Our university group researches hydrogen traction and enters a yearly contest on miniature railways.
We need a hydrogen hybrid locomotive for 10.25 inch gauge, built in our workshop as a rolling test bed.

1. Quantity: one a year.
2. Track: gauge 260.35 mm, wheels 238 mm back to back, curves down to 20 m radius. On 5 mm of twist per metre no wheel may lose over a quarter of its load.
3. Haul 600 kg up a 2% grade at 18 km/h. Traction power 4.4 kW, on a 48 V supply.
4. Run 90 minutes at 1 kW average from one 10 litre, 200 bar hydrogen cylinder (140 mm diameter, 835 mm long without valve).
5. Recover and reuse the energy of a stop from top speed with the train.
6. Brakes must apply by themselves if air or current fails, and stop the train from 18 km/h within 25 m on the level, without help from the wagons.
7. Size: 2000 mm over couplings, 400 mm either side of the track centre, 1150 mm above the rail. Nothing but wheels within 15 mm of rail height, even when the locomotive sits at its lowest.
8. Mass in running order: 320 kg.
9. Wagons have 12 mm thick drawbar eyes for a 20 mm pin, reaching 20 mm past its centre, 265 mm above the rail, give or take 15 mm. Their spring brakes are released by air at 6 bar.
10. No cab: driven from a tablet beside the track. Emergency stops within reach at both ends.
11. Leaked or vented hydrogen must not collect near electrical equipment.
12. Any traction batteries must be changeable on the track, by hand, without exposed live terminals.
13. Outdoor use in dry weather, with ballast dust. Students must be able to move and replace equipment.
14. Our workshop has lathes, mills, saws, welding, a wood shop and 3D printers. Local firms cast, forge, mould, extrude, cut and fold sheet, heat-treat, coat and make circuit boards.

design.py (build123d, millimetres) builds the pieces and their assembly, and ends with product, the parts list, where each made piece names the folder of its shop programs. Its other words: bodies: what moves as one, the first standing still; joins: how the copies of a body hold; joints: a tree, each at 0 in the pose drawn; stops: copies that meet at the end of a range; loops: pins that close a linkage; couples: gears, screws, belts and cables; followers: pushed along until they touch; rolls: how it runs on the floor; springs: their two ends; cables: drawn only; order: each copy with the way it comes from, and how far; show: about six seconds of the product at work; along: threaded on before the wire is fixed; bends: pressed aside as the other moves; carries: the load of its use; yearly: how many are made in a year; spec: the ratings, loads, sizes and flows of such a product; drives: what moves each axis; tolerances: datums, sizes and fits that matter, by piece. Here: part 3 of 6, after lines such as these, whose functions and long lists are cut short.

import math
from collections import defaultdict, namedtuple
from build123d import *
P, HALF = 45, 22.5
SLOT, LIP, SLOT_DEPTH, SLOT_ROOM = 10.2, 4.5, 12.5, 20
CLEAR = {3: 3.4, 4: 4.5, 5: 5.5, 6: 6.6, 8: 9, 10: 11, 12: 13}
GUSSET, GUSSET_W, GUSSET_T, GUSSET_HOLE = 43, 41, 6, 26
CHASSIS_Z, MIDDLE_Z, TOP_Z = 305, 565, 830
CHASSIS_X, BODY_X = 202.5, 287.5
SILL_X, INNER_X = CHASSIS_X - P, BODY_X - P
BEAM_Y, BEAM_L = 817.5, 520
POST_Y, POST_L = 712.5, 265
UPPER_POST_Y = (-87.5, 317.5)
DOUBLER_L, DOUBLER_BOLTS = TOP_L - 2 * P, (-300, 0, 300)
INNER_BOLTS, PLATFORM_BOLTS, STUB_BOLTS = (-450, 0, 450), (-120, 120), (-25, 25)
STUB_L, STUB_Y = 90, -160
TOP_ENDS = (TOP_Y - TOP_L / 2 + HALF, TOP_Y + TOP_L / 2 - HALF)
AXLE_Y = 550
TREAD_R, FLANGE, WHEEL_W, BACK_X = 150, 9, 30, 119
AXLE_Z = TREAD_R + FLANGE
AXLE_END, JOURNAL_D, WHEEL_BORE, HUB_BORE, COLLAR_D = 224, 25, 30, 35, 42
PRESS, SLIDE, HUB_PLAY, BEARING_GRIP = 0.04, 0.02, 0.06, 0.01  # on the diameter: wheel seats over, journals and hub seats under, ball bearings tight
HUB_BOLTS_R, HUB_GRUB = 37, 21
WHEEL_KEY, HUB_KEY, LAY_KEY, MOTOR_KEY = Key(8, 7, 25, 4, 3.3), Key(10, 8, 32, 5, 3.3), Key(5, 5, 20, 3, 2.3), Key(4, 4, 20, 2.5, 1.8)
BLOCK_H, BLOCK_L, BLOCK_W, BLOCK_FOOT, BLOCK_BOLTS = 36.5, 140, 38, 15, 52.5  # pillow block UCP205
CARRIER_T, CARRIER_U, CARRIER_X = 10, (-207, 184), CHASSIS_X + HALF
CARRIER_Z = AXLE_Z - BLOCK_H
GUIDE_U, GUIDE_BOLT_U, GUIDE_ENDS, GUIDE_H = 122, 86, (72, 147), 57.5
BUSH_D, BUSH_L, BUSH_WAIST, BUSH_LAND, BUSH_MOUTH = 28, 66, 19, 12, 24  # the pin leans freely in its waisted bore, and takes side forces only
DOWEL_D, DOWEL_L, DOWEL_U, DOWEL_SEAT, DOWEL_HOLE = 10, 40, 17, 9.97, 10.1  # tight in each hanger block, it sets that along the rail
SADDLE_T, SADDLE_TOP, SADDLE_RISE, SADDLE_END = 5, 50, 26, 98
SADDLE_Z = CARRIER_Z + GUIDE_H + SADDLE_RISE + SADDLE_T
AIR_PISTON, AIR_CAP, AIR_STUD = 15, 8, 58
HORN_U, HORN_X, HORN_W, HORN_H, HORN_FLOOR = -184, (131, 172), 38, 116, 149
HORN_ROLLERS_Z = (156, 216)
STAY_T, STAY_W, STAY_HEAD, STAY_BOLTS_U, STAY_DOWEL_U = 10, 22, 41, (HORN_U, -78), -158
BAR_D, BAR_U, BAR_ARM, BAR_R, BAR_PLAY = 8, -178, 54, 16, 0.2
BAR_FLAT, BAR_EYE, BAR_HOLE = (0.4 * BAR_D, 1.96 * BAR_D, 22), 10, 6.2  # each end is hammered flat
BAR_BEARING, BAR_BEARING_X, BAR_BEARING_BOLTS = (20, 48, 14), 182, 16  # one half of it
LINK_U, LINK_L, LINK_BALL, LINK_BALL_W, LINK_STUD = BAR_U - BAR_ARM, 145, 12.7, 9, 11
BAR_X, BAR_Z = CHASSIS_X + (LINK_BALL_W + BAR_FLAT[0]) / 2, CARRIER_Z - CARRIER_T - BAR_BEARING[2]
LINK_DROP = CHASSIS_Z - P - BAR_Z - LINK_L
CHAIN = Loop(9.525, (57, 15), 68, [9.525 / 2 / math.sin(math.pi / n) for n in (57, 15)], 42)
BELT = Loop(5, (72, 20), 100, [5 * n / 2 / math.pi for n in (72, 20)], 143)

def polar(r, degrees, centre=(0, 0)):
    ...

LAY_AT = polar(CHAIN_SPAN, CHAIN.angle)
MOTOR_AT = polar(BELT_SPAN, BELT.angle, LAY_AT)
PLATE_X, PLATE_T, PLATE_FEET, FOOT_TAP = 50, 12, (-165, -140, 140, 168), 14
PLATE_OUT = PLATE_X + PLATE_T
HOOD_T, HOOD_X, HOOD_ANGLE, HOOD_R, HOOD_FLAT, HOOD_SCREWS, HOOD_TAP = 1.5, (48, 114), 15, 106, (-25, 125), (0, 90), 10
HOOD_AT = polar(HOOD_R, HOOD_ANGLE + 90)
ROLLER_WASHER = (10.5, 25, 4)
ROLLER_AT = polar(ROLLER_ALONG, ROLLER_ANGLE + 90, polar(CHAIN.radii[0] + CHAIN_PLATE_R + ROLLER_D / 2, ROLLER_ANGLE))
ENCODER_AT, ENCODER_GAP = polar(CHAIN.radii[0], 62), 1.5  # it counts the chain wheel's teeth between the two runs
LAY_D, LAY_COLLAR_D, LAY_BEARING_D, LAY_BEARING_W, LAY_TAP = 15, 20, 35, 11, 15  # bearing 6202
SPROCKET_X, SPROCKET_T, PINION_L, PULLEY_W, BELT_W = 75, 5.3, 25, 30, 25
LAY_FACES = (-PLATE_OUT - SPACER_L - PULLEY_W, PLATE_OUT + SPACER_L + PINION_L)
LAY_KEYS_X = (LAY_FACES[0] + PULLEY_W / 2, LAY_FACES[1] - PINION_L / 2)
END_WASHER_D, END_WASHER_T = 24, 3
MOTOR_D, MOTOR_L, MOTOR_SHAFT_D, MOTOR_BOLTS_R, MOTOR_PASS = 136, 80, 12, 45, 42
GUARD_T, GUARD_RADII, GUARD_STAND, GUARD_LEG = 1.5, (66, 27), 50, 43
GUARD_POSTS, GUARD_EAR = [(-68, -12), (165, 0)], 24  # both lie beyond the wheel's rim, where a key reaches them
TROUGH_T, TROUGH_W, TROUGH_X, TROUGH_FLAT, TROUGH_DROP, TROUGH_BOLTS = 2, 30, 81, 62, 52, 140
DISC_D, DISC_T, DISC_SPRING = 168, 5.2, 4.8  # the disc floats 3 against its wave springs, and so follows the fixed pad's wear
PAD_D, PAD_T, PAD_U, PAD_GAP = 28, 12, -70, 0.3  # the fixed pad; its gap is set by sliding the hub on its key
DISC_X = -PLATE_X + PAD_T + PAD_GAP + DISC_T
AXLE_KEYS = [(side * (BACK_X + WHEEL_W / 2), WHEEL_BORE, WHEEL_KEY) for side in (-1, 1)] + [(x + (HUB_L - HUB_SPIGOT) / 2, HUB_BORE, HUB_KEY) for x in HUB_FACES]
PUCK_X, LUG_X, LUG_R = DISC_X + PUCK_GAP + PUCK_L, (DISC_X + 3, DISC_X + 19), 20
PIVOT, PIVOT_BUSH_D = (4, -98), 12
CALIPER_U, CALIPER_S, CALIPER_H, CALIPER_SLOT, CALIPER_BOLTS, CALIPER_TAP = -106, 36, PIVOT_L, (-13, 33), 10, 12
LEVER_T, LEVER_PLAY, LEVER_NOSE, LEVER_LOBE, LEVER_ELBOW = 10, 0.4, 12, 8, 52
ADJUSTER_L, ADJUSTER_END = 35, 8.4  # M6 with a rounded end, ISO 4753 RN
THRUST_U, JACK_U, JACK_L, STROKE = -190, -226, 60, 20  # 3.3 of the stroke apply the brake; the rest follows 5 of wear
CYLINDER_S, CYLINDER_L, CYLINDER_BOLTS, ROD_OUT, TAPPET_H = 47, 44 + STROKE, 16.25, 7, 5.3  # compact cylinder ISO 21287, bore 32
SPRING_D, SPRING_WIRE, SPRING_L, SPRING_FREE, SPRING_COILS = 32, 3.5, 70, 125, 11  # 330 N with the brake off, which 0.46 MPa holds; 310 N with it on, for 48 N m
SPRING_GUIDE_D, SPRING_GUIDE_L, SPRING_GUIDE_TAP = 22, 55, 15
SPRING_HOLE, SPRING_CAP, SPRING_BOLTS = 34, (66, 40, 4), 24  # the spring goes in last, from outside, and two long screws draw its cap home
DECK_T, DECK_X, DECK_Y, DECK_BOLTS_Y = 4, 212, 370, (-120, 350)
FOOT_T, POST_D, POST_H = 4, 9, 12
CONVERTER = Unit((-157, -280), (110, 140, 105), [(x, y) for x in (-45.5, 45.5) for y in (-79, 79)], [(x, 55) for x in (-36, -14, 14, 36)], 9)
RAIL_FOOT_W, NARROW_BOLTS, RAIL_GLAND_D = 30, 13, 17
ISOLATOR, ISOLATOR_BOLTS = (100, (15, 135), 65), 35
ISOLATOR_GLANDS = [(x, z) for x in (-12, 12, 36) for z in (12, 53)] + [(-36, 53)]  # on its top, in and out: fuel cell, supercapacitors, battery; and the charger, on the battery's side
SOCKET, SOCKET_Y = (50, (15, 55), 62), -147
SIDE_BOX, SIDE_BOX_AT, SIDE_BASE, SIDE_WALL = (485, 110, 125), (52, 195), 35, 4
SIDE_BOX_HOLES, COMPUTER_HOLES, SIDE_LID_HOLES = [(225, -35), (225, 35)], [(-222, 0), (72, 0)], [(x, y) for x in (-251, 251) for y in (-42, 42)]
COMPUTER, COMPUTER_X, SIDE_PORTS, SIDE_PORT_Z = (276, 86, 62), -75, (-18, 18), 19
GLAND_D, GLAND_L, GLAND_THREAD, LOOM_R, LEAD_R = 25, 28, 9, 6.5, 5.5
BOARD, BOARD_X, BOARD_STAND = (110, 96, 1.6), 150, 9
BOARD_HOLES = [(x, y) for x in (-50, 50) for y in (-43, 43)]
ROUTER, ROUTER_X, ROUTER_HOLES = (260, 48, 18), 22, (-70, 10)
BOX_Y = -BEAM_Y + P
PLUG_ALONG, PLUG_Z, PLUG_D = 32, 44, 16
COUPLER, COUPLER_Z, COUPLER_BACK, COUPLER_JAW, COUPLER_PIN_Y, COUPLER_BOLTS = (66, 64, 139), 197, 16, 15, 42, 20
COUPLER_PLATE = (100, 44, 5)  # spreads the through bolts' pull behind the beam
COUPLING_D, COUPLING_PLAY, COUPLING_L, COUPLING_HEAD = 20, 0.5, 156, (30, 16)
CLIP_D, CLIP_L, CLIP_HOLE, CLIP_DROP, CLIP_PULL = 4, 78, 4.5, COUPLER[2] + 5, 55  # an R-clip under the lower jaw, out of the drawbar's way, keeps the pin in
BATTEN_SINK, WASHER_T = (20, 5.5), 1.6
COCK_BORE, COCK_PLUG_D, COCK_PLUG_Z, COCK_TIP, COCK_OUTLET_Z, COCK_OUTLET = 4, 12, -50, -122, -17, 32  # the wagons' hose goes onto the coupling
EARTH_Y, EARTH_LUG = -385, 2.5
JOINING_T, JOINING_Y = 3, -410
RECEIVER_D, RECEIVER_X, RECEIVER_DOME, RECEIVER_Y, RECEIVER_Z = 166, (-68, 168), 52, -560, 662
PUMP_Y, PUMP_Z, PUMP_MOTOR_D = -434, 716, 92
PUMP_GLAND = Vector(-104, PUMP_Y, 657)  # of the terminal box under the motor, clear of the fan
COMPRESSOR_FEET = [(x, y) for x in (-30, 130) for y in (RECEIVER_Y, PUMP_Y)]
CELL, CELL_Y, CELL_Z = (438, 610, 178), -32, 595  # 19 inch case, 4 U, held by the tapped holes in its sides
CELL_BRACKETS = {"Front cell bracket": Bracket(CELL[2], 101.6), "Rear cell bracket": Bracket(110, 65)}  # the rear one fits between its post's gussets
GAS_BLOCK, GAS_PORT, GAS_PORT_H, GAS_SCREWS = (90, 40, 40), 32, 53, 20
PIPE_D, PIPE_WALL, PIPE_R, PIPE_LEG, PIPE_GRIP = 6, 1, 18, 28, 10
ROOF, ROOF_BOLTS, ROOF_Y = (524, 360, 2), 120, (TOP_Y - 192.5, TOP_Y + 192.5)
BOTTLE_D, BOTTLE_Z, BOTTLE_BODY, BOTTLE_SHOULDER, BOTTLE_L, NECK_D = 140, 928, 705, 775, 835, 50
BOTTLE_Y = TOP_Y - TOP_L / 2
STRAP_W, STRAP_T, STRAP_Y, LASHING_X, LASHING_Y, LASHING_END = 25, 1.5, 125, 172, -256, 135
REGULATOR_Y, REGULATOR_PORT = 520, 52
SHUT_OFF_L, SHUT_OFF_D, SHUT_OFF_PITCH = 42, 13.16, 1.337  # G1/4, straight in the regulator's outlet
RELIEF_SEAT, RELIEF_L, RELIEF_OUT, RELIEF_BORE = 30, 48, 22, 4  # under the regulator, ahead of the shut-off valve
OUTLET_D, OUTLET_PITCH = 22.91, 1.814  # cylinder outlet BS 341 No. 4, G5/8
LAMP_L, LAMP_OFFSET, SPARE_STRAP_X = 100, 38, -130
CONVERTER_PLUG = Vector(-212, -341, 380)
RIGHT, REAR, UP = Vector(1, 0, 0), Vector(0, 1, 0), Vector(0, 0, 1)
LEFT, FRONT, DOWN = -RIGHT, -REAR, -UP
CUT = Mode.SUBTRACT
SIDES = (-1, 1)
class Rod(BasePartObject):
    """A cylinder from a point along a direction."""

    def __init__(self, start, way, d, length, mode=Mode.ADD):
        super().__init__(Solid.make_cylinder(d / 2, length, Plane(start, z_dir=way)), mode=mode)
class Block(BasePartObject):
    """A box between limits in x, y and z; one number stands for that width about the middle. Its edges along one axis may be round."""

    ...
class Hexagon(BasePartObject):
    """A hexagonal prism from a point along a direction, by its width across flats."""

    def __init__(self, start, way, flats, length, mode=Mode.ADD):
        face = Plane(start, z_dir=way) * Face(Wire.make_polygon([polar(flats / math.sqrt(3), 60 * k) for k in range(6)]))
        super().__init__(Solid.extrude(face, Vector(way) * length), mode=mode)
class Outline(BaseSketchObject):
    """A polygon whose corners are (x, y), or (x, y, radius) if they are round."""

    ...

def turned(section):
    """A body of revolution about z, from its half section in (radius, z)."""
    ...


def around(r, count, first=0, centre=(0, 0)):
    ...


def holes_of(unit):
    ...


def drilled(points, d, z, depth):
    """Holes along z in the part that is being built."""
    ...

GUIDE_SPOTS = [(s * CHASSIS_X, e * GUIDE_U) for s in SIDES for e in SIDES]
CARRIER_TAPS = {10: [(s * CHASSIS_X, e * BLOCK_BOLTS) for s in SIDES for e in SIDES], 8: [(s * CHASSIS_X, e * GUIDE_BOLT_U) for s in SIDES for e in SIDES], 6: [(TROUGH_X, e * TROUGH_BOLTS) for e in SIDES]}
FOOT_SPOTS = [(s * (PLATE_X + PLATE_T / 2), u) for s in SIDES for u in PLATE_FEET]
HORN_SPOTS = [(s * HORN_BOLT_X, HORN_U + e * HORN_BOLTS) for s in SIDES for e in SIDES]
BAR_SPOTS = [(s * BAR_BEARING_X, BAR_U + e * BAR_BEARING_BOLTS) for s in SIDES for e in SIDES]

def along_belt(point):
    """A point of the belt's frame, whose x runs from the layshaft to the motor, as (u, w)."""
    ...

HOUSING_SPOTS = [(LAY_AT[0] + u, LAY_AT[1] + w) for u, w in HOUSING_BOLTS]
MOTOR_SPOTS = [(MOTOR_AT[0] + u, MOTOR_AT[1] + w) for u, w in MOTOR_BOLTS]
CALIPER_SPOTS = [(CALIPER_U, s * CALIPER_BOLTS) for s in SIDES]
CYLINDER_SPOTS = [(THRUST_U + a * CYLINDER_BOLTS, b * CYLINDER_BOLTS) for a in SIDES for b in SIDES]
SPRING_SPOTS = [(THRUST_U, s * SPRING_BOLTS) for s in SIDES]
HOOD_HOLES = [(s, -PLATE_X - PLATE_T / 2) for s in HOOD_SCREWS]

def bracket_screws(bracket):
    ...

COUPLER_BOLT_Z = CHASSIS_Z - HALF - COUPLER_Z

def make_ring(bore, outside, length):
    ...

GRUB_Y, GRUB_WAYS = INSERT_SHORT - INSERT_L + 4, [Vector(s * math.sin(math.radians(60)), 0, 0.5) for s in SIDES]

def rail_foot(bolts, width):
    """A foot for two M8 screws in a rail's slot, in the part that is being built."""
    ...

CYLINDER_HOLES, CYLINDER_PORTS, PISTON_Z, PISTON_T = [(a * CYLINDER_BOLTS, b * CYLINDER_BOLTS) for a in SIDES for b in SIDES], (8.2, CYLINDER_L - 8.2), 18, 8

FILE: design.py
def make_isolator():
    (x, y, z), middle = ISOLATOR, sum(ISOLATOR[1]) / 2
    with BuildPart() as switch:
        rail_foot(ISOLATOR_BOLTS, RAIL_FOOT_W)
        Block(x, y, (0, z), 6)
        Rod((0, middle, z), UP, 44, 6)
        Block(12, (middle - 28, middle + 28), (z + 6, z + 20), 4)  # handle
        for a, b in ISOLATOR_GLANDS:
            Rod((a, y[1], b), REAR, RAIL_GLAND_D, POST_H)
    return switch.part


SOCKET_GLANDS = [(-12, 12), (12, 53), (12, 12)]  # minus, plus, and the contact that the plug opens


def make_charging_socket():
    x, y, z = SOCKET
    with BuildPart() as socket:
        rail_foot(NARROW_BOLTS, RAIL_FOOT_W)
        Block(x, y, (0, z), 4)
        Block(x - 6, (y[0] + 3, y[1] - 3), (z, z + 5), 6)  # flap
        for a, b in SOCKET_GLANDS:
            Rod((a, y[1], b), REAR, 12, POST_H)
    return socket.part


def make_stop_station():
    with BuildPart() as box:
        Block(68, 68, (0, 53), 6)
        Block(62, 62, (12, 50), 4, mode=CUT)
        Rod((0, 0, 53), DOWN, 22, 3, CUT)
        drilled([(s * 24, s * 24) for s in SIDES], 4, 0, 11)
    return box.part


def make_panel_plug():
    return turned([(0, -14), (PLUG_D / 2, -14), (PLUG_D / 2, 0), (14, 0), (14, 8, 2), (11, 8), (11, 48, 3), (0, 48)])


def make_plug_cap():
    return turned([(0, 0), (8, 0), (8, 22, 3), (0, 22)])


def make_converter_plug():
    with BuildPart() as plug:
        Block(26, 18, (0, 8), 2)
        Block(20, 14, (8, 34), 4)
    return plug.part


def make_tail_lamp():
    with BuildPart() as lamp:
        Block((-LAMP_OFFSET, HALF), P, (0, 6), 3)
        with Locations((-LAMP_OFFSET, 0, 0)):
            Block(P, P, (0, LAMP_L), 6)
            for z in range(24, LAMP_L - 20, 12):
                Block(P, P, (z, z + 3), mode=CUT)
            Rod((0, 0, 0), UP, 38, LAMP_L)
        add(Pos(-LAMP_OFFSET, 0, LAMP_L) * make_tail_lens(), mode=CUT)
        Rod((0, 0, 0), DOWN, 12, 15)
    return lamp.part


def make_tail_lens():
    return turned([(0, -6), (17, -6), (17, -3), (15, -3), (15, 0), (19, 0), (19, 10, 7), (0, 10)])


def make_gas_detector():
    with BuildPart() as detector:
        Block((-12, 80), 40, (0, 3), 4)
        Block((16, 80), 40, (3, 30), 4)
        Rod((48, 0, 30), UP, 22, 10)
        drilled([(0, 0)], CLEAR[8], 0, 3)
    return detector.part


def box_lugs(z):
    with Locations(*SIDE_LID_HOLES):
        Block(22, 14, z, 4)


def make_side_box_base():
    (x, y, _), t = SIDE_BOX, SIDE_WALL
    with BuildPart() as base:
        Block(x, y, (0, SIDE_BASE), 6)
        box_lugs((SIDE_BASE - 10, SIDE_BASE))
        Block(x - 2 * t, y - 2 * t, (t, SIDE_BASE), 3, mode=CUT)
        with Locations(*[(BOARD_X + a, b) for a, b in BOARD_HOLES]):
            Rod((0, 0, t), UP, 8, BOARD_STAND)
            Rod((0, 0, t + 2), UP, 3, BOARD_STAND, CUT)
        drilled(SIDE_BOX_HOLES + COMPUTER_HOLES, CLEAR[5], 0, t)
        drilled(SIDE_LID_HOLES, 4, SIDE_BASE - 10, 10)
        for b in SIDE_PORTS:
            Rod((x / 2, b, SIDE_PORT_Z), LEFT, GLAND_D, t, CUT)
    return base.part


def make_side_box_lid():
    (x, y, z), t = SIDE_BOX, SIDE_WALL
    with BuildPart() as lid:
        Block(x, y, (SIDE_BASE, z), 6)
        fillet(lid.faces().sort_by(Axis.Z)[-1].edges(), 5)
        box_lugs((SIDE_BASE, SIDE_BASE + 4))
        Block(x - 2 * t, y - 2 * t, (SIDE_BASE, z - t), 3, mode=CUT)
        drilled(SIDE_LID_HOLES, CLEAR[4], SIDE_BASE, 4)
    return lid.part


def make_computer():
    x, y, z = COMPUTER
    with BuildPart() as chassis:
        Block(x + 36, 30, (0, FOOT_T), 3)
        Block(x, y, (0, z), 3)
        with GridLocations(8, 0, 7, 1):
            Block((x / 2 - 46, x / 2 - 42), y, (z - 6, z), mode=CUT)
        drilled([(a - COMPUTER_X, b) for a, b in COMPUTER_HOLES], CLEAR[5], 0, FOOT_T)
    return chassis.part


def make_io_module():
    with BuildPart() as module:
        Block(23, 70, (0, 22), 2)
        Block(12, 56, (22, 34), 1)
    return module.part


def make_router():
    x, y, z = ROUTER
    with BuildPart() as router:
        Block(x, y, (0, z), 5)
        fillet(router.faces().sort_by(Axis.Z)[-1].edges(), 2)
        drilled([(a - ROUTER_X, 0) for a in ROUTER_HOLES], 4, 0, 11)
    return router.part


# ---------------------------------------------------------------- Bought: air and gas

SHELF_Z = MIDDLE_Z + DECK_T
AIR_KNOB_X, AIR_OUTLET_X, AIR_PIPE_Z = -60, 85, 760
DRAIN_X, DRAIN_WAY = 50, Vector(0, *polar(1, 235))
DRAIN_AT = Vector(DRAIN_X, RECEIVER_Y, RECEIVER_Z) + DRAIN_WAY * RECEIVER_D / 2


def make_compressor():
    """Receiver, motor and feet, in the locomotive's frame."""
    r, (left, right) = RECEIVER_D / 2, RECEIVER_X
    with BuildPart() as unit:
        with BuildSketch(Plane((0, RECEIVER_Y, RECEIVER_Z))):
            for wall, mode in ((0, Mode.ADD), (2.5, CUT)):
                with Locations((left, 0), (right, 0)):
                    Ellipse(RECEIVER_DOME - wall, r - wall, mode=mode)
                with Locations(((left + right) / 2, 0)):
                    Rectangle(right - left, 2 * (r - wall), mode=mode)
                if not wall:
                    with Locations((left, 0), (right, 0)):
                        RectangleRounded(7, RECEIVER_D + 3, 2)  # weld seams
            split(bisect_by=Plane.XZ, keep=Keep.BOTTOM)
        revolve(axis=Axis((0, RECEIVER_Y, RECEIVER_Z), RIGHT))
        for x, y in COMPRESSOR_FEET:
            Rod((x, y, SHELF_Z), UP, 26, 12)
        for x in {x for x, _ in COMPRESSOR_FEET}:
            Block((x - 10, x + 10), (RECEIVER_Y + 30, PUMP_Y + 13), (SHELF_Z + 10, SHELF_Z + 17))
            Block((x - 10, x + 10), (PUMP_Y - 25, PUMP_Y + 13), (SHELF_Z + 17, PUMP_Z - 42))
        Block((-40, 140), (PUMP_Y - 25, PUMP_Y + 13), (PUMP_Z - PUMP_MOTOR_D / 2 - 6, PUMP_Z - 42))
        Rod((-95, PUMP_Y, PUMP_Z), RIGHT, PUMP_MOTOR_D, 95)
        with Locations(PUMP_GLAND):
            Block((POST_H, 58), 40, (-13, 20), 4, Axis.X)
            Rod((0, 0, 0), RIGHT, 14, POST_H)
        for x in (0, AIR_OUTLET_X):
            Rod((x, RECEIVER_Y, RECEIVER_Z + r - 2), UP, 16, AIR_PIPE_Z - RECEIVER_Z - r + 10)
        Rod((0, RECEIVER_Y, AIR_PIPE_Z), RIGHT, 13, AIR_OUTLET_X)
        drilled(COMPRESSOR_FEET, 6, SHELF_Z, 9)
        Rod(DRAIN_AT, -DRAIN_WAY, 14, 2)
        Rod(DRAIN_AT, -DRAIN_WAY, 8, 3, CUT)
    return unit.part


def make_compressor_pump():
    with BuildPart() as pump:
        Block((0, 112), (PUMP_Y - 44, PUMP_Y + 44), (PUMP_Z - 42, PUMP_Z + 46), 14, Axis.X)
        Block((20, 100), (PUMP_Y - 24, PUMP_Y + 24), (PUMP_Z + 46, PUMP_Z + 96), 6)
        for z in range(PUMP_Z + 50, PUMP_Z + 86, 7):
            Block((8, 112), (PUMP_Y - 38, PUMP_Y + 38), (z, z + 3), 6)
        for x in range(16, 106, 11):
            Block((x, x + 4), (PUMP_Y - 32, PUMP_Y + 32), (PUMP_Z + 86, PUMP_Z + 104))
        Block((-44, 8), (PUMP_Y - 34, PUMP_Y + 20), (PUMP_Z + 47, PUMP_Z + 82), 5)  # intake filter
        Block((0, 20), (PUMP_Y - 10, PUMP_Y + 10), (PUMP_Z + 40, PUMP_Z + 70))
    return pump.part


def make_compressor_fan():
    with BuildPart() as fan:
        Rod((0, 0, 0), UP, 62, 5)
        Rod((0, 0, 0), UP, 24, 20)
        with PolarLocations(22, 12):
            Block(28, 3, (0, 18))
    return fan.part


def make_fan_guard():
    """Stands on the motor's end, round the fan; air passes its bars, but no finger."""
    with BuildPart() as guard:
        add(make_ring(84, 90, 32))
        with PolarLocations(43.5, 36):
            Block(8, 4, (4, 26), mode=CUT)
        for x, y in ((86, 4), (4, 86)):
            Block(x, y, (30, 32))
        for d in range(6, 77, 14):
            with Locations((0, 0, 30)):
                add(make_ring(d, d + 4, 2))
    return guard.part


def make_drain_cock():
    """Hangs from the receiver's belly, at z = 0."""
    with BuildPart() as cock:
        Rod((0, 0, 0), UP, 8, 2)
        Hexagon((0, 0, 0), DOWN, 12, 6)
        Rod((0, 0, -6), DOWN, 6, 5)
        Rod((0, 0, -11), DOWN, 14, 5)
    return cock.part


def make_air_regulator():
    """Along x from the receiver's boss; brass."""
    with BuildPart() as regulator:
        Rod((-8, 0, 0), LEFT, 11, -AIR_KNOB_X - 8)
        Hexagon((-22, 0, 0), LEFT, 15, 12)
        Block((AIR_KNOB_X - 12, AIR_KNOB_X + 12), 24, 24, 4)
    return regulator.part


def make_knob(d, height):
    with BuildPart() as knob:
        add(turned([(0, 0), (d / 2, 0), (d / 2, height, 3), (0, height)]))
        with PolarLocations(d / 2 + 1, 8):
            Rod((0, 0, 0), UP, d / 5, height, CUT)
    return knob.part


def make_air_cock():
    """Hangs from z = 0. The train pipe joins its lower end; the coupling above its plug looks toward -y, and has no valve of its own."""
    with BuildPart() as cock:
        add(turned([(0, 0), (14, 0), (14, -4), (9, -4), (9, -24), (7, -24), (7, -100), (5, -100), (5, COCK_TIP), (0, COCK_TIP)]))
        for z in (-26, -62, -88):
            Hexagon((0, 0, z), DOWN, 17, 12)
        Block(20, 20, (COCK_PLUG_Z - 10, COCK_PLUG_Z + 10), 4)
        Rod((0, 0, COCK_OUTLET_Z), FRONT, 11, COCK_OUTLET)
        Rod((0, -COCK_OUTLET + 2, COCK_OUTLET_Z), REAR, 16, 14)  # locking sleeve
        Rod((0, 0, 0), DOWN, 6, 11, CUT)
        Rod((0, 0, COCK_TIP), UP, COCK_BORE, COCK_OUTLET_Z - COCK_TIP, CUT)
        Rod((0, -COCK_OUTLET, COCK_OUTLET_Z), REAR, COCK_BORE + 1, COCK_OUTLET + 3, CUT)
        Rod((0, 7, COCK_PLUG_Z), FRONT, COCK_PLUG_D + 0.02, 17, CUT)
    return cock.part


def make_cock_plug():
    """About its axis, which lies along y; shut, with its handle across the pipe."""
    with BuildPart() as plug:
        Rod((0, 7, 0), FRONT, COCK_PLUG_D, 21)
        Block((0, 22), (-14, -11), 7, 1, Axis.Y)
        Rod((-COCK_PLUG_D / 2, 0, 0), RIGHT, COCK_BORE, COCK_PLUG_D, CUT)
    return plug.part


def make_switch_stem():
    with BuildPart() as stem:
        Hexagon((0, 0, 0), DOWN, 22, 10)
        Rod((0, 0, 0), DOWN, 24, 33)
        Rod((0, 0, -19), RIGHT, 10, 18)
        Rod((0, 0, 0), DOWN, 6, 11, CUT)
    return stem.part


def make_pressure_switch():
    with BuildPart() as switch:
        Block(46, 36, (-44, 0), 3)
    return switch.part


CELL_FRONT, CELL_WALL, CELL_PORTS, CELL_PORT_Z = 8, 2, (-150, -60, -35, 120), 35
CELL_BEAD, STACK = (4, 7), (320, 300)
DISPLAY_AT = Pos(20 - CELL[0] / 2, -CELL_FRONT, 18)
CELL_TAPS = [(Vector(s * CELL[0] / 2, y - HALF - CELL_Y - a, CELL[2] / 2 + b), LEFT * s)
             for s in SIDES for y, bracket in zip(UPPER_POST_Y, CELL_BRACKETS.values()) for a, b in bracket_screws(bracket)]
CELL_TAP = 8


def make_fuel_cell():
    """Its case, open at the front."""
    (x, y, z), t = CELL, CELL_WALL
    with BuildPart() as case:
        Block(x, y, (0, z))
        Block(x - 2 * t, (-y / 2, y / 2 - t), (t, z - t), mode=CUT)
        Block(x - t, tuple(a - y / 2 for a in CELL_BEAD), (20, z - 20), mode=CUT)
        Block(STACK[0] + 8, STACK[1] + 8, (t, t + 8))
        Block(*STACK, (t, t + 8), mode=CUT)
        with GridLocations(14, 0, 14, 1):
            Block(8, (y / 2 - t, y / 2), (70, z - 25), mode=CUT)  # exhaust grille
        for a in CELL_PORTS:
            Rod((a, y / 2, CELL_PORT_Z), REAR, 12, 12)
        for spot, way in CELL_TAPS:
            Rod(spot, way, 10, CELL_TAP)
            Rod(spot, way, 5, CELL_TAP, CUT)
    return case.part


def make_fuel_cell_front():
    (x, _, z), t = CELL, CELL_WALL
    with BuildPart() as front:
        Block(x - 2 * t, (0, 10), (t, z - t))
        Block(x - t, CELL_BEAD, (20, z - 20))
        Block(x - 4 * t, (0, 10), (2 * t, z - 2 * t), mode=CUT)
        Block(x, (-CELL_FRONT, 0), (0, z))
        add(DISPLAY_AT * make_cell_display(), mode=CUT)
        for height in range(16, z - 40, 52):
            Block((55 - x / 2, x / 2 - 20), (-CELL_FRONT, 3 - CELL_FRONT), (height, height + 44), mode=CUT)
            for k in range(4):
                Block((65 - x / 2, x / 2 - 30), (-CELL_FRONT, 0), (height + 5 + 10 * k, height + 9 + 10 * k), mode=CUT)  # air inlet
    return front.part


def make_cell_display():
    with BuildPart() as display:
        Block(14, (-1, 3), (0, 66))
        Block(20, (3, 6), (-3, 69))
    return display.part

def make_cell_stack():
    with BuildPart() as stack:
        Block(*STACK, (0, CELL[2] - 2 * CELL_WALL))
        with GridLocations(12, 0, 24, 1):
            Block(3, STACK[1], (15, 160), mode=CUT)
    return stack.part


def make_gas_unit(top):
    """A block with two compression fittings for 6 mm tube, and a coil, display or bonnet between them."""
    with BuildPart() as unit:
        Block(*GAS_BLOCK[:2], (0, GAS_BLOCK[2]), 2)
        add(turned([(0, GAS_BLOCK[2]), *top]))
        for s in SIDES:
            Hexagon((s * GAS_PORT, 0, GAS_BLOCK[2]), UP, 14, GAS_PORT_H - GAS_BLOCK[2])
            Rod((s * GAS_PORT, 0, GAS_PORT_H), DOWN, PIPE_D, PIPE_GRIP, CUT)
            Rod((s * GAS_PORT, 0, GAS_PORT_H), DOWN, 4, 30, CUT)
            Rod((s * GAS_SCREWS, 0, 0), UP, 6, 10, CUT)
        Rod((-GAS_PORT, 0, GAS_PORT_H - 28), RIGHT, 3, 2 * GAS_PORT, CUT)
    return unit.part


VALVE_COIL = [(12, 40), (12, 58), (21, 58), (21, 122, 2), (0, 122)]
METER_HEAD = [(18, 40), (18, 95, 4), (0, 95)]
BONNET = [(20, 40), (20, 70), (10, 84), (10, 92), (19, 92), (19, 112, 4), (0, 112)]


def make_coil_cap():
    return turned([(0, 0), (21, 0), (21, 14, 4), (0, 14)])


def make_gas_cylinder():
    r, neck, wall = BOTTLE_D / 2, NECK_D / 2, 5.5
    with BuildPart() as cylinder:
        with BuildSketch(Plane.XZ):
            with BuildLine():
                Polyline((r - wall, BOTTLE_BODY), (r - wall, 24), (r - 22, 10), (0, 10), (0, 4), (r - 20, 0), (r - 8, 0))
                RadiusArc((r - 8, 0), (r, 8), -8)
                Line((r, 8), (r, BOTTLE_BODY))
                TangentArc((r, BOTTLE_BODY), (neck, BOTTLE_SHOULDER), tangent=(0, 1))
                Polyline((neck, BOTTLE_SHOULDER), (neck, BOTTLE_L), (12.5, BOTTLE_L), (12.5, BOTTLE_SHOULDER - 2))
                TangentArc((r - wall, BOTTLE_BODY), (12.5, BOTTLE_SHOULDER - 2), tangent=(0, 1))
            make_face()
        revolve(axis=Axis.Z)
    return cylinder.part


VALVE_L = REGULATOR_Y - BOTTLE_Y - BOTTLE_L - 22


def make_cylinder_valve():
    """Along z from the cylinder's neck; its handwheel is toward +y."""
    with BuildPart() as valve:
        Rod((0, 0, -25), UP, 25, 25)
        Block(34, 34, (0, VALVE_L), 5)
        Rod((0, 0, VALVE_L / 2), REAR, 14, 32)
        Rod((0, 32, VALVE_L / 2), REAR, 44, 12)
        Rod((0, 0, VALVE_L), DOWN, OUTLET_D, 18, CUT)
    return valve.part


def make_cylinder_regulator():
    """Along z from the valve; the hose leaves toward +x, and the relief port looks toward -y."""
    with BuildPart() as regulator:
        add(turned([(0, -16), (OUTLET_D / 2, -16), (OUTLET_D / 2, 0), (24, 0, 3), (24, 46, 3), (14, 56), (14, 66), (21, 66), (21, 88, 5), (0, 88)]))
        Rod((0, 0, 22), RIGHT, 16, REGULATOR_PORT)
        Hexagon((30, 0, 22), RIGHT, 22, 16)
        Rod((0, 0, 22), LEFT, 10, 40)
        Rod((-58, 0, 10), UP, 44, 24)  # contents gauge
        Rod((0, 0, 22), FRONT, 20, RELIEF_SEAT)
        for way, mouth in ((RIGHT, REGULATOR_PORT), (FRONT, RELIEF_SEAT)):
            Rod(way * mouth + UP * 22, -way, SHUT_OFF_D, 12, CUT)
            Rod((0, 0, 22), way, RELIEF_BORE, mouth, CUT)
        Rod((0, 0, 16), UP, 12, 12, CUT)  # the low-pressure chamber
    return regulator.part


def make_relief_valve():
    """Hangs from z = 0, and vents toward +x; its seat and spring lie between the two bores."""
    with BuildPart() as valve:
        Rod((0, 0, 0), UP, SHUT_OFF_D, 10)
        Hexagon((0, 0, 0), DOWN, 19, 26)
        Rod((0, 0, 0), DOWN, 16, RELIEF_L)
        Hexagon((0, 0, -17), RIGHT, 12, RELIEF_OUT)
        Rod((0, 0, 10), DOWN, RELIEF_BORE, 22, CUT)
        Rod((0, 0, -17), RIGHT, RELIEF_BORE, RELIEF_OUT, CUT)
    return valve.part


def make_shut_off_valve():
    """Along x from the regulator's outlet; its coil hangs toward -y."""
    with BuildPart() as valve:
        Rod((0, 0, 0), LEFT, SHUT_OFF_D, 10)
        Block((0, SHUT_OFF_L - 8), 26, 26, 3, Axis.X)
        Hexagon((SHUT_OFF_L, 0, 0), LEFT, 17, 8)
        Rod(((SHUT_OFF_L - 8) / 2, -13, 0), FRONT, 26, 36)
        Rod((-10, 0, 0), RIGHT, 3, SHUT_OFF_L + 10, CUT)
    return valve.part


def over_bottle(foot, out=0):
    """Where a strap from foot, as (x, z) on the right, meets the cylinder."""
    r, (x, z) = BOTTLE_D / 2 + out, (foot[0], foot[1] - BOTTLE_Z)
    return math.degrees(math.atan2(z, x) + math.acos(r / math.hypot(x, z)))


def make_ring_strap():
    """Round both top rails and over the cylinder, along y about its middle."""
    x, r = BODY_X + HALF, BOTTLE_D / 2
    meets = polar(r, over_bottle((x, TOP_Z)), (0, BOTTLE_Z))
    with BuildSketch(Plane.XZ) as inside:
        with BuildLine():
            Polyline(meets, (x, TOP_Z), (x, TOP_Z - P), (-x, TOP_Z - P), (-x, TOP_Z), (-meets[0], meets[1]))
            ThreePointArc(meets, (0, BOTTLE_Z + r), (-meets[0], meets[1]))
        make_face()
    with BuildPart() as strap:
        extrude(offset(inside.sketch, STRAP_T, mode=Mode.PRIVATE), amount=STRAP_W / 2, both=True)
        extrude(inside.sketch, amount=STRAP_W / 2, both=True, mode=CUT)
    return strap.part


STRAP_FOOT = (INNER_X - 12, TOP_Z + ROOF[2])
STRAP_ANGLE = over_bottle(STRAP_FOOT)


def make_deck_strap():
    """From one deck screw over the cylinder to the other."""
    (x, z), end, r, t = STRAP_FOOT, INNER_X + 14, BOTTLE_D / 2, STRAP_T
    under, over = (polar(r + out, STRAP_ANGLE, (0, BOTTLE_Z)) for out in (0, t))
    knee = x + t * math.tan(math.radians(90 - STRAP_ANGLE) / 2)
    with BuildPart() as strap:
        with BuildSketch(Plane.XZ):
            with BuildLine():
                for s in SIDES:
                    Polyline(*[(s * a, b) for a, b in (under, (x, z), (end, z), (end, z + t), (knee, z + t), over)])
                for (a, b), out in ((under, 0), (over, t)):
                    ThreePointArc((a, b), (0, BOTTLE_Z + r + out), (-a, b))
            make_face()
        extrude(amount=STRAP_W / 2, both=True)
        drilled([(s * INNER_X, 0) for s in SIDES], 8.4, z, t)
    return strap.part


def make_ratchet():
    """Lies on its strap, along x."""
    with BuildPart() as ratchet:
        Block(84, STRAP_W + 6, (0, 2))
        for s in SIDES:
            Block(84, (s * (STRAP_W / 2 + 1), s * (STRAP_W / 2 + 3)), (0, 22), 6, Axis.Y)
        for x, d in ((-24, 17), (6, 6), (32, 10)):
            Rod((x, -STRAP_W / 2 - 5, 12), REAR, d, STRAP_W + 10)
    return ratchet.part


def ribbon(stations):
    """Webbing through stations, each the middle of its underside and the way that its face looks."""
    points, sections = [Vector(p) for p, _ in stations], []
    for k, (point, (_, face)) in enumerate(zip(points, stations)):
        ahead = sum(((b - a).normalized() for a, b in zip(points[max(k - 1, 0):k + 1], points[max(k - 1, 0) + 1:k + 2])), Vector())
        face = Vector(face).normalized()
        across = ahead.cross(face).normalized() * STRAP_W / 2
        sections.append(Wire.make_polygon([point - across, point + across, point + across + face * STRAP_T, point - across + face * STRAP_T]))
    return Solid.make_loft(sections, ruled=True)


def on_bottle(angle, y):
    x, z = polar(1, angle)
    return Vector(x, 0, z) * (BOTTLE_D / 2 + 0.5) + (0, y, BOTTLE_Z), (x, 0, z)


def make_lashing():
    """One long strap: knotted to the front cross member, over the cylinder and along its flank to the rear one; its tail lies in hanks on the deck."""
    front, rear = TOP_ENDS
    knot = lambda x, y: ((x, y, TOP_Z + 0.4), UP)
    with BuildPart() as lashing:
        for x, y in ((-LASHING_X, front), (LASHING_X, front), (LASHING_END, rear)):
            with Locations((x, y, TOP_Z - HALF)):
                Block(STRAP_W, P + 2 * STRAP_T, P + 2 * STRAP_T, 3 + STRAP_T, Axis.X)
                Block(STRAP_W, P, P, 3, Axis.X, CUT)
        arch = [on_bottle(a, LASHING_Y - abs(a - 90) ** 2 / 160) for a in range(140, 39, -10)]
        ends = [[knot(s * LASHING_X, front + 12), ((s * LASHING_X, front + 36, TOP_Z + 14), (s, -0.5, 1.2))] for s in SIDES]
        add(ribbon(ends[0] + arch + ends[1][::-1]))
        flank = [on_bottle(a, y) for a, y in ((184, -50), (176, -10), (168, 32), (160, 76), (152, 125), (142, 168), (132, 202), (122, 232), (112, 258), (102, 280), (92, 296), (82, 306), (72, 312), (62, 316), (52, 319), (42, 322), (31, 326))]
        hanks = [((x, y, TOP_Z + z), (a, 0, b)) for x, y, z, a, b in ((-LASHING_X, -300, 6, 0, 1), (-150, -250, 52, -1, 2), (-135, -205, 8, 0, 1), (-122, -165, 72, -1, 2), (-108, -125, 30, -1, 1), (-88, -90, 76, -1, 0.2))]
        add(ribbon([knot(-LASHING_X, front + 18)] + hanks + flank + [((LASHING_END - 6, rear - 26, TOP_Z + 14), (1, 1, 2)), knot(LASHING_END, rear - 8)]))
        loose = [((x, y, TOP_Z + z), (a, 0, b)) for x, y, z, a, b in ((-190, -290, 4, 0, 1), (-180, -235, 40, -1, 2), (-172, -190, 5, 0, 1), (-160, -150, 52, -1, 2), (-150, -112, 5, 0, 1), (-128, -84, 50, -1, 2), (-104, -112, 92, -1, 1), (-96, -190, 84, -1, 1), (-112, -262, 58, -1, 1))]
        add(ribbon([knot(-LASHING_X - 6, front + 8)] + loose))
    return lashing.part


def make_spare_strap():
    """Knotted to the rear cross member; its end is wrapped round the corner."""
    x, t = -BODY_X - HALF, STRAP_T
    with BuildPart() as strap:
        with Locations((SPARE_STRAP_X, 0, -HALF)):
            Block(STRAP_W, P + 2 * t, P + 2 * t, 3 + t, Axis.X)
        with BuildSketch(Plane.XZ):
            Outline([(SPARE_STRAP_X, t), (x - t, t, 3 + t), (x - t, -P - t, 3 + t), (x + P, -P - t), (x + P, -P), (x, -P, 3), (x, 0, 3), (SPARE_STRAP_X, 0)])
        extrude(amount=STRAP_W / 2, both=True)
        Block((SPARE_STRAP_X - STRAP_W, 0), P, (-P, 0), 3, Axis.X, CUT)
    return strap.part


# ---------------------------------------------------------------- Where each copy goes, and in what order

PLACES, BODIES, JOINS = defaultdict(list), defaultdict(list), []


def listed(vector):
    return [round(v, 3) for v in vector]


def at(point, way=UP, x=None):
    """A place whose z points along way."""
    return Location(Plane(Vector(point), x_dir=x, z_dir=way))


def screw_size(name):
    return [int(size) for size in name.split(",")[0].split(" M")[1].split("x")]


def level(spots, z):
    return [(x, y, z) for x, y in spots]


def join(how, firsts, seconds):
    JOINS.extend([a, b, how] for a, b in zip(firsts, seconds * len(firsts) if len(seconds) == 1 else seconds))


class Bench:
    """One stage of the assembly. It places copies in its own frame and keeps the steps in their order."""

    def __init__(self, frame=Location(), body="frame"):
        self.frame, self.body, self.steps = frame, body, []

    def aside(self, frame=Location(), body=None):
        return Bench(self.frame * frame, body or self.body)

    def point(self, point):
        return listed((self.frame * Pos(Vector(point))).position)

    def way(self, way):
        return listed(Vector(self.point(way)) - self.frame.position)

    def place(self, name, places, body=None):
        copies = []
        for place in places if isinstance(places, list) else [places]:
            PLACES[name].append(self.frame * place)
            copies.append(f"{name}-{len(PLACES[name])}")
        BODIES[body or self.body] += copies
        return copies

    def step(self, copies, way=None, travel=0, **words):
        self.steps.append({"put": copies, **({"from": self.way(way), "travel": travel} if way is not None else {}), **words})
        return copies

    def put(self, name, places, way=None, travel=0, body=None, **words):
        return self.step(self.place(name, places, body), way, travel, **words)

    def fit(self, name, group, way, travel, **words):
        self.steps.append({"group": name, "steps": group.steps})
        self.step(["@" + name], way, travel, **words)

    def screws(self, name, points, way, body=None, aside=()):
        """Screws whose heads look along way; aside: the moves that bring them into a closed bay."""
        length = screw_size(name)[1] + 2
        words = {"path": [self.way(move) for move in (way * length, *aside)]} if aside else {}
        return self.put(name, [at(p, way) for p in points], way, length, body, **words)

    def nuts(self, points, way, slot):
        """Hammer nuts under points of a profile's face; each goes in lengthwise and is given a quarter turn."""
        for p in points:
            turn = {"at": self.point(p), "axis": self.way(way), "angle": 90}
            self.put("Hammer nut", at(Vector(p) - way * LIP, way, slot), way, 15, turn=turn)

    def gusset(self, corner, out, up, slot, aside=()):
        """In the corner between a post and a rail that runs along out."""
        spots = [(Vector(corner) + out * GUSSET_HOLE, up, slot), (Vector(corner) + up * GUSSET_HOLE, out, UP)]
        for spot, way, along in spots:
            self.nuts([spot], way, along)
        self.put("Gusset", at(corner, up, out), out, 20)
        for spot, way, _ in spots:
            self.screws("Button screw M8x16, thread lock", [spot + way * GUSSET_T], way, aside=aside)

    def joining_plate(self, middle, way, along, slots):
        """Across two members; slots: the way that each one runs."""
        spots = [Vector(middle) + along * (s * HALF) for s in SIDES]
        for spot, slot in zip(spots, slots):
            self.nuts([spot], way, slot)
        self.put("Joining plate", at(middle, way, along), way, 10)
        self.screws("Button screw M8x14, thread lock", [p + way * JOINING_T for p in spots], way)

    def side_bolt(self, name, middle, along, way, offsets):
        """A member bolted flat against another, which lies opposite to way."""
        spots = [Vector(middle) + along * d for d in offsets]
        self.nuts([p - way * HALF for p in spots], way, along)
        self.put(name, at(middle, along, way), way, 50)
        self.screws("Flange bolt M8x55", [p + way * HALF for p in spots], way)

    def unit(self, name, unit, z):
        plug = self.place("Converter plug", at(CONVERTER_PLUG, LEFT, UP)) if unit is CONVERTER else []
        self.step(self.place(name, Pos(*unit.at, z)) + plug, UP, 60)
        self.screws("Button screw M5x12, thread lock", level(holes_of(unit), z + FOOT_T), UP)

    def clinched(self, name, z, spots):
        """A sheet with self-clinching nuts pressed in from below."""
        sheet = self.put(name, Pos(0, 0, z))
        join("press", self.put("Clinch nut", [at(p, DOWN) for p in level(spots, z)], DOWN, 10), sheet)

    def lock_nuts(self, d, points, way, t):
        self.put(f"Washer M{d}", [at(p, way) for p in points], way, 16)
        self.put(f"Lock nut M{d}", [at(Vector(p) + way * t, way) for p in points], way, 16)

    def earth(self, point, way):
        """An earth lead's own screw, in a slot that runs along y."""
        self.nuts([point], way, REAR)
        self.put("Earth lug", at(point, way), way, 10)
        self.screws("Button screw M8x14, thread lock", [Vector(point) + way * EARTH_LUG], way)


def axial(x, centre=(0, 0), way=RIGHT, turn=0):
    """A place in a carrier's frame with z across the track, x along u and y along w."""
    return at((x, centre[0], AXLE_Z + centre[1]), way, REAR) * Rot(0, 0, turn)


def across(x, spots):
    return [(x, u, AXLE_Z + w) for u, w in spots]


def build_coupler(shop, end):
    """Bolted from behind, through the beam, and at the front through the platform bar too."""
    beam, behind = shop.aside(ENDS[end] * Pos(0, AXLE_Y - BEAM_Y - HALF, COUPLER_Z)), 2 * P if end == "front" else P
    grip = behind + COUPLER_PLATE[2]
    beam.put("Coupler", Location(), FRONT, 20)
    beam.put("Coupler plate", at((0, behind, COUPLER_BOLT_Z), REAR, RIGHT), REAR, 20)
    beam.screws(f"Flange bolt M10x{grip + COUPLER_BACK - 1}", [(s * COUPLER_BOLTS, grip, COUPLER_BOLT_Z) for s in SIDES], REAR)
    beam.put("Coupling pin", Pos(0, -COUPLER_PIN_Y, COUPLER[2]), UP, COUPLING_L + 4, f"{end} coupling pin")
    beam.put("R-clip", Pos(0, -COUPLER_PIN_Y, COUPLER[2] - CLIP_DROP), LEFT, CLIP_PULL, f"{end} clip")
    shop.steps += beam.steps


def build_chassis(shop):
    z = CHASSIS_Z - HALF
    shop.put("End beam", at((0, -BEAM_Y, z), RIGHT, REAR))
    shop.put("Chassis rail", [at((s * CHASSIS_X, 0, z), REAR, RIGHT) for s in SIDES], REAR, 30)
    rear_beam = shop.put("End beam", at((0, BEAM_Y, z), RIGHT, REAR), REAR, 30)
    for e in SIDES:
        shop.screws("Flange bolt M12x70", [(s * CHASSIS_X, e * (BEAM_Y + HALF), z) for s in SIDES], REAR * e)
    join("press", shop.put("End cap", at((-BEAM_L / 2, BEAM_Y, z), LEFT, REAR), LEFT, 15), rear_beam)
    shop.side_bolt("Platform bar", (0, BOX_Y, z), RIGHT, REAR, PLATFORM_BOLTS)
    for end in ENDS:
        build_coupler(shop, end)
    shop.side_bolt("Outrigger", (-CHASSIS_X - P, STUB_Y, z), REAR, LEFT, STUB_BOLTS)
    for s in SIDES:
        shop.side_bolt("Doubler rail", (s * SILL_X, 0, z), REAR, LEFT * s, DOUBLER_BOLTS)
        for e in SIDES:
            shop.put("End post", at((s * CHASSIS_X, e * POST_Y, CHASSIS_Z + POST_L / 2), UP, REAR * e), UP, 30)
            for face in SIDES:
                shop.gusset((s * CHASSIS_X, e * POST_Y + face * HALF, CHASSIS_Z), REAR * face, UP, REAR)
    shop.joining_plate((-CHASSIS_X - HALF, -POST_Y, CHASSIS_Z), LEFT, UP, (REAR, UP))


def build_hub(axle, x, name, way):
    """The hub with the brake disc or the chain wheel on its spigot."""
    group = axle.aside()
    hub = group.put("Hub", axial(x))
    spots = around(HUB_BOLTS_R, 4, 45)
    if name == "Brake disc":
        group.put(name, axial(x - DISC_T), LEFT, 10)
        group.put("Wave spring", [at(p, LEFT) for p in across(x - DISC_T, spots)], LEFT, 10)
        group.put("Disc screw", [at(p, LEFT) for p in across(x - DISC_T - DISC_SPRING, spots)], LEFT, 20)
    else:
        group.put(name, axial(x - SPROCKET_T), LEFT, 10)
        group.screws("Button screw M6x16, thread lock", across(x - SPROCKET_T, spots), LEFT)
    axle.fit(f"hub {len(PLACES['Hub'])}", group, way, 230)
    axle.screws("Set screw M6x6, thread lock", across(x + HUB_GRUB, [(HUB_BORE / 2 - HUB_KEY.shaft_depth + HUB_KEY.height + 6, 0)]), REAR)
    return hub


def build_wheelset(carrier, end):
    group = carrier.aside(body=f"{end} wheelset")
    axle = group.put("Axle", axial(0))
    seats = [at((x, d / 2 - key.shaft_depth, AXLE_Z), REAR, RIGHT) for x, d, key in AXLE_KEYS]
    group.put("Hub key", seats[2:], REAR, 10)
    build_hub(group, DISC_X, "Brake disc", LEFT)
    build_hub(group, SPROCKET_X, "Chain wheel", RIGHT)
    group.put("Wheel key", seats[:2], REAR, 10)
    for s in SIDES:
        join("press", group.put("Wheel", axial(s * BACK_X, way=RIGHT * s), RIGHT * s, 110), axle)
        block = group.aside(Pos(s * CHASSIS_X, 0, CARRIER_Z) * Rot(0, 0, s * 90))
        parts = [copy for name in ("Pillow block", "Insert outer ring") for copy in block.place(name, Location(), carrier.body)]
        group.step(parts + block.place("Insert inner ring", Location()), RIGHT * s, 45)
        for way in GRUB_WAYS:
            block.screws("Set screw M6x6, thread lock", [Vector(0, GRUB_Y, BLOCK_H) + way * (JOURNAL_D / 2 - SLIDE / 2 + 6)], way)
        group.steps += block.steps
    return group


def build_layshaft(drive, end):
    group, turning = drive.aside(), f"{end} layshaft"
    housing = group.put("Layshaft housing", axial(0, LAY_AT))
    for s in SIDES:
        seat = axial(s * (PLATE_OUT - LAY_BEARING_W), LAY_AT, RIGHT * s)
        outer, inner = group.place("Bearing outer ring", seat), group.place("Bearing inner ring", seat, turning)
        group.step(outer + inner, RIGHT * s, 50)
        if s < 0:
            shaft = group.put("Layshaft", axial(0, LAY_AT), RIGHT, 170, turning)
        join("press", outer, housing)
        join("press", inner, shaft)
    return group


def build_caliper(drive, end):
    group = drive.aside()
    group.put("Caliper block", Pos(0, CALIPER_U, AXLE_Z))
    arm, pivot = group.aside(body=f"{end} brake lever"), Pos(*PIVOT, AXLE_Z - LEVER_T / 2)
    lever = arm.put("Brake lever", pivot)
    join("press", arm.put("Lever bush", pivot, UP, 15), lever)
    group.fit(f"{end} lever", arm, FRONT, 80)
    group.put("Pivot screw", Pos(*PIVOT, AXLE_Z - CALIPER_H / 2), UP, 55)
    group.lock_nuts(8, [(*PIVOT, AXLE_Z - CALIPER_H / 2)], DOWN, WASHER_T)
    nose = PIVOT[0] + LEVER_NOSE / 2
    group.put("Moving pad", axial(PUCK_X, (PAD_U, 0), LEFT), LEFT, 25, f"{end} pad")
    group.put("Nut M6", axial(nose, (PAD_U, 0)), RIGHT, 10, arm.body)
    group.put("Adjusting screw", axial(PUCK_X + ADJUSTER_L, (PAD_U, 0)), RIGHT, ADJUSTER_L, arm.body)
    return group


def build_spring_cap(carrier):
    group, outside = carrier.aside(), -PLATE_OUT - SPRING_CAP[2]
    group.put("Spring cap", axial(outside, (THRUST_U, 0)))
    group.put("Spring guide", axial(-PLATE_OUT, (THRUST_U, 0)), RIGHT, 15)
    group.screws("Cap screw M6x16, thread lock", across(outside, [(THRUST_U, 0)]), LEFT)
    return group


def build_chain_plate(drive, end):
    group = drive.aside()
    group.put("Chain plate", axial(PLATE_X))
    cylinder = group.aside(axial(PLATE_OUT + CYLINDER_L, (THRUST_U, 0), LEFT))
    cylinder.step(cylinder.place("Brake cylinder", Location()) + cylinder.place("Brake rod", Pos(0, 0, STROKE), f"{end} brake rod"))
    cylinder.screws("Hex bolt M8x12, thread lock", [(0, 0, CYLINDER_L + ROD_OUT + STROKE)], UP, f"{end} brake rod")
    behind_piston, rod_side = ((0, -CYLINDER_S / 2, z) for z in CYLINDER_PORTS)
    cylinder.put("Cylinder elbow", at(behind_piston, FRONT, UP), FRONT, 10)
    cylinder.put("Breather", at(rod_side, FRONT, RIGHT), FRONT, 10)
    group.fit(f"{end} brake cylinder", cylinder, RIGHT, 30)
    group.screws("Cap screw M6x20, thread lock", across(PLATE_X, CYLINDER_SPOTS), LEFT)
    group.put("Nut M6", axial(PLATE_OUT, (JACK_U, 0)), RIGHT, 10)
    group.screws(f"Hex bolt M6x{JACK_L}", across(PLATE_X + JACK_L, [(JACK_U, 0)]), RIGHT)  # run in, it frees the brake without air; it lies clear of the wheel
    face = SPROCKET_X - SPROCKET_T - ENCODER_GAP
    group.put("Encoder", axial(face, ENCODER_AT, LEFT), LEFT, 25)
    group.put("Encoder nut", axial(PLATE_X, ENCODER_AT, LEFT), LEFT, 30)
    shoulder = axial(PLATE_OUT + ROLLER_WASHER[2], ROLLER_AT)
    group.put("Roller washer", axial(PLATE_OUT, ROLLER_AT), RIGHT, 10)
    group.step(group.place("Roller stud", shoulder) + group.place("Tension roller", shoulder, f"{end} roller"), RIGHT, 30)
    group.put("Washer M10", axial(PLATE_X, ROLLER_AT, LEFT), LEFT, 12)
    group.put("Nut M10", axial(PLATE_X - 2, ROLLER_AT, LEFT), LEFT, 12)
    return group


def build_drive(carrier, end):
    drive, lay, rotor = carrier.aside(), f"{end} layshaft", f"{end} rotor"
    drive.put("Motor plate", axial(-PLATE_OUT))
    drive.put("Fixed pad", axial(-PLATE_X, (PAD_U, 0)), RIGHT, 15)
    drive.screws("Button screw M5x18, thread lock", across(-PLATE_OUT, [(PAD_U, 0)]), LEFT)
    drive.fit(lay, build_layshaft(drive, end), RIGHT, 60)
    drive.fit(f"{end} caliper", build_caliper(drive, end), RIGHT, 60)
    drive.screws("Flange bolt M6x20", across(-PLATE_OUT, CALIPER_SPOTS), LEFT)
    drive.step(drive.place("Motor", axial(-PLATE_X, MOTOR_AT)) + drive.place("Motor rotor", axial(-PLATE_X, MOTOR_AT), rotor), RIGHT, 60)
    drive.screws("Flange bolt M6x20", across(-PLATE_OUT, MOTOR_SPOTS), LEFT)
    drive.fit(f"{end} chain plate", build_chain_plate(drive, end), RIGHT, 60)
    drive.screws("Flange bolt M6x20", across(PLATE_OUT, CALIPER_SPOTS), RIGHT)
    for s in SIDES:
        drive.screws("Button screw M5x25, thread lock", across(s * PLATE_OUT, HOUSING_SPOTS), RIGHT * s)
        drive.put("Layshaft spacer", axial(s * PLATE_OUT, LAY_AT, RIGHT * s), RIGHT * s, 45, lay)
    for wheel, key_name, key, d, centre, x, face, body in (
            ("Pinion", "Layshaft key", LAY_KEY, LAY_D, LAY_AT, LAY_KEYS_X[1], LAY_FACES[1], lay),
            ("Big pulley", "Layshaft key", LAY_KEY, LAY_D, LAY_AT, LAY_KEYS_X[0], LAY_FACES[0], lay),
            ("Motor pulley", "Motor key", MOTOR_KEY, MOTOR_SHAFT_D, MOTOR_AT, LAY_KEYS_X[0], LAY_FACES[0], rotor)):
        out = RIGHT if x > 0 else LEFT
        drive.put(key_name, at((x, centre[0] + d / 2 - key.shaft_depth, AXLE_Z + centre[1]), REAR, RIGHT), REAR, 10, body)
        drive.put(wheel, axial(min(face, 2 * x - face), centre), out, 35, body)
        washer, screw = ("Motor washer", "Cap screw M4x12, thread lock") if body == rotor else ("End washer", "Cap screw M6x16, thread lock")
        drive.put(washer, axial(face, centre, out), out, 10, body)
        drive.screws(screw, across(face + out.X * END_WASHER_T, [centre]), out, body)
    drive.put("Belt", axial(LAY_KEYS_X[0], LAY_AT, turn=BELT.angle), in_place="wound")  # slipped over the big pulley with the motor slid in
    spots, guard = [along_belt(p) for p in GUARD_POSTS], -PLATE_OUT - GUARD_STAND - GUARD_T
    drive.put("Guard standoff", [axial(-PLATE_OUT, p, LEFT) for p in spots], LEFT, 15)
    drive.put("Belt guard", axial(guard, LAY_AT, turn=BELT.angle), LEFT, 55)
    drive.screws("Button screw M5x8, thread lock", across(guard, spots), LEFT)
    return drive


def build_carrier(shop, end):
    carrier, under, top = shop.aside(ENDS[end], f"{end} carrier"), CARRIER_Z - CARRIER_T, CARRIER_Z + GUIDE_H
    carrier.put("Carrier", Pos(0, 0, under))
    carrier.fit(f"{end} wheelset", build_wheelset(carrier, end), UP, 130)
    carrier.screws("Flange bolt M10x25", level(CARRIER_TAPS[10], CARRIER_Z + BLOCK_FOOT), UP)
    carrier.fit(f"{end} drive", build_drive(carrier, end), UP, 200)
    carrier.screws("Flange bolt M6x20", level(FOOT_SPOTS, under), DOWN)
    carrier.put("Brake spring", axial(-PLATE_OUT, (THRUST_U, 0)), LEFT, SPRING_L + 5)
    carrier.fit(f"{end} spring cap", build_spring_cap(carrier), LEFT, SPRING_GUIDE_L + 5)
    carrier.screws("Hex bolt M6x60, thread lock", across(-PLATE_OUT - SPRING_CAP[2], SPRING_SPOTS), LEFT)
    carrier.put("Chain", axial(SPROCKET_X - SPROCKET_T / 2, turn=CHAIN.angle), in_place="opened")
    hood = carrier.aside(at(across(0, [HOOD_AT])[0], (0, *polar(1, HOOD_ANGLE + 90)), (0, *polar(1, HOOD_ANGLE))))
    hood.put("Chain hood", Location(), UP, 150)
    hood.screws("Button screw M5x10, thread lock", level(HOOD_HOLES, HOOD_T), UP)
    carrier.steps += hood.steps
    carrier.put("Chain guard", Pos(TROUGH_X, 0, under - TROUGH_DROP - TROUGH_T), DOWN, 60)
    carrier.screws("Button screw M6x12, thread lock", level(CARRIER_TAPS[6], under - TROUGH_T), DOWN)
    for x, u in GUIDE_SPOTS:
        guide = carrier.aside()
        block = guide.put("Guide block", Pos(x, u, CARRIER_Z) * Rot(0, 0, 0 if u > 0 else 180))
        join("press", guide.put("Guide bush", Pos(x, u, under), DOWN, BUSH_L + 5), block)
        carrier.fit(f"guide {len(PLACES['Guide block'])}", guide, UP, 30)
    for s in SIDES:
        x, saddle = s * CHASSIS_X, carrier.aside()
        saddle.put("Saddle", Pos(x, 0, SADDLE_Z - SADDLE_T))
        saddle.step(saddle.place("Air spring piston", Pos(x, 0, SADDLE_Z)) + saddle.place("Air spring bellows", Pos(x, 0, SADDLE_Z + AIR_PISTON))
                    + saddle.place("Air spring cap", Pos(x, 0, CHASSIS_Z - P), "frame"), UP, 20)
        saddle.screws("Button screw M8x16, thread lock", [(x, 0, SADDLE_Z - SADDLE_T)], DOWN)
        carrier.fit(f"saddle {len(PLACES['Saddle'])}", saddle, UP, 40)
    carrier.screws("Flange bolt M8x70", level(CARRIER_TAPS[8], top + SADDLE_T), UP)
    carrier.put("Horn", [at((0, HORN_U, CARRIER_Z), UP, RIGHT * s) for s in SIDES], UP, 20)
    carrier.screws("Flange bolt M8x25", level(HORN_SPOTS, under), DOWN)  # tightened once the carrier hangs square
    return carrier


def horn_rollers(end):
    """The name of each roller's body, its side and its height."""
    return [(f"{end} {hand} {place} roller", s, z) for s, hand in zip(SIDES, HANDS[end]) for place, z in zip(("lower", "upper"), HORN_ROLLERS_Z)]


def hang_stays(frame, end):
    face, z = CHASSIS_X - HALF, CHASSIS_Z - HALF
    for s in SIDES:
        inward, group = LEFT * s, frame.aside()
        frame.nuts([(s * face, u, z) for u in STAY_BOLTS_U], inward, REAR)
        stay = group.put("Roller stay", at((s * (face - STAY_T / 2) - STAY_T / 2, 0, z), RIGHT, REAR))
        join("press", group.put("Dowel", at((s * (face - STAY_T + DOWEL_L), STAY_DOWEL_U, z), inward), -inward, 15), stay)
        for body, height in [(body, height) for body, side, height in horn_rollers(end) if side == s]:
            shoulder, back = at((s * (face - STAY_T), HORN_U, height), inward), at((s * face, HORN_U, height), -inward)
            group.step(group.place("Roller stud", shoulder) + group.place("Horn roller", shoulder, body), inward, 30)
            group.put("Washer M10", back, -inward, 16)
            group.put("Nut M10", back * Pos(0, 0, 2), -inward, 16)
        frame.fit(f"roller stay {len(PLACES['Roller stay'])}", group, inward, 35)
        frame.screws("Button screw M8x20, thread lock", [(s * (face - STAY_T), u, z) for u in STAY_BOLTS_U], inward)


def hang_bar(frame, end):
    """The drop links hang from the rails, and the bar comes up beside their eyes."""
    carrier, arms, z = frame.aside(body=f"{end} carrier"), [f"{end} {hand} bar arm" for hand in HANDS[end]], CHASSIS_Z - P
    for s, hand, arm in zip(SIDES, HANDS[end], arms):
        top = Vector(s * CHASSIS_X, LINK_U, z)
        frame.nuts([top], DOWN, REAR)
        frame.step(frame.place("Link stud", Pos(top)) + frame.place("Drop link", Pos(top + DOWN * LINK_DROP), f"{end} {hand} link")
                   + frame.place("Link ball", at((top.X, LINK_U, BAR_Z), RIGHT), arm), DOWN, LINK_STUD + 2)
    halves = lambda way: [at((s * BAR_BEARING_X, BAR_U, BAR_Z), RIGHT, REAR * way) for s in SIDES]
    carrier.put("Bar bearing", halves(1), DOWN, 20)
    carrier.put("Anti-roll bar", Pos(0, BAR_U, BAR_Z), DOWN, 25, arms[0])
    carrier.put("Bar bearing", halves(-1), DOWN, 20)
    carrier.screws("Flange bolt M6x35", level(BAR_SPOTS, BAR_Z - BAR_BEARING[2]), DOWN)
    for s, arm in zip(SIDES, arms):
        carrier.screws("Flange bolt M6x25", [(s * (BAR_X + BAR_FLAT[0] / 2), LINK_U, BAR_Z)], RIGHT * s, arm)
        carrier.put("Lock nut M6", at((s * (CHASSIS_X - LINK_BALL_W / 2), LINK_U, BAR_Z), LEFT * s), LEFT * s, 16, arm)
    frame.steps += carrier.steps
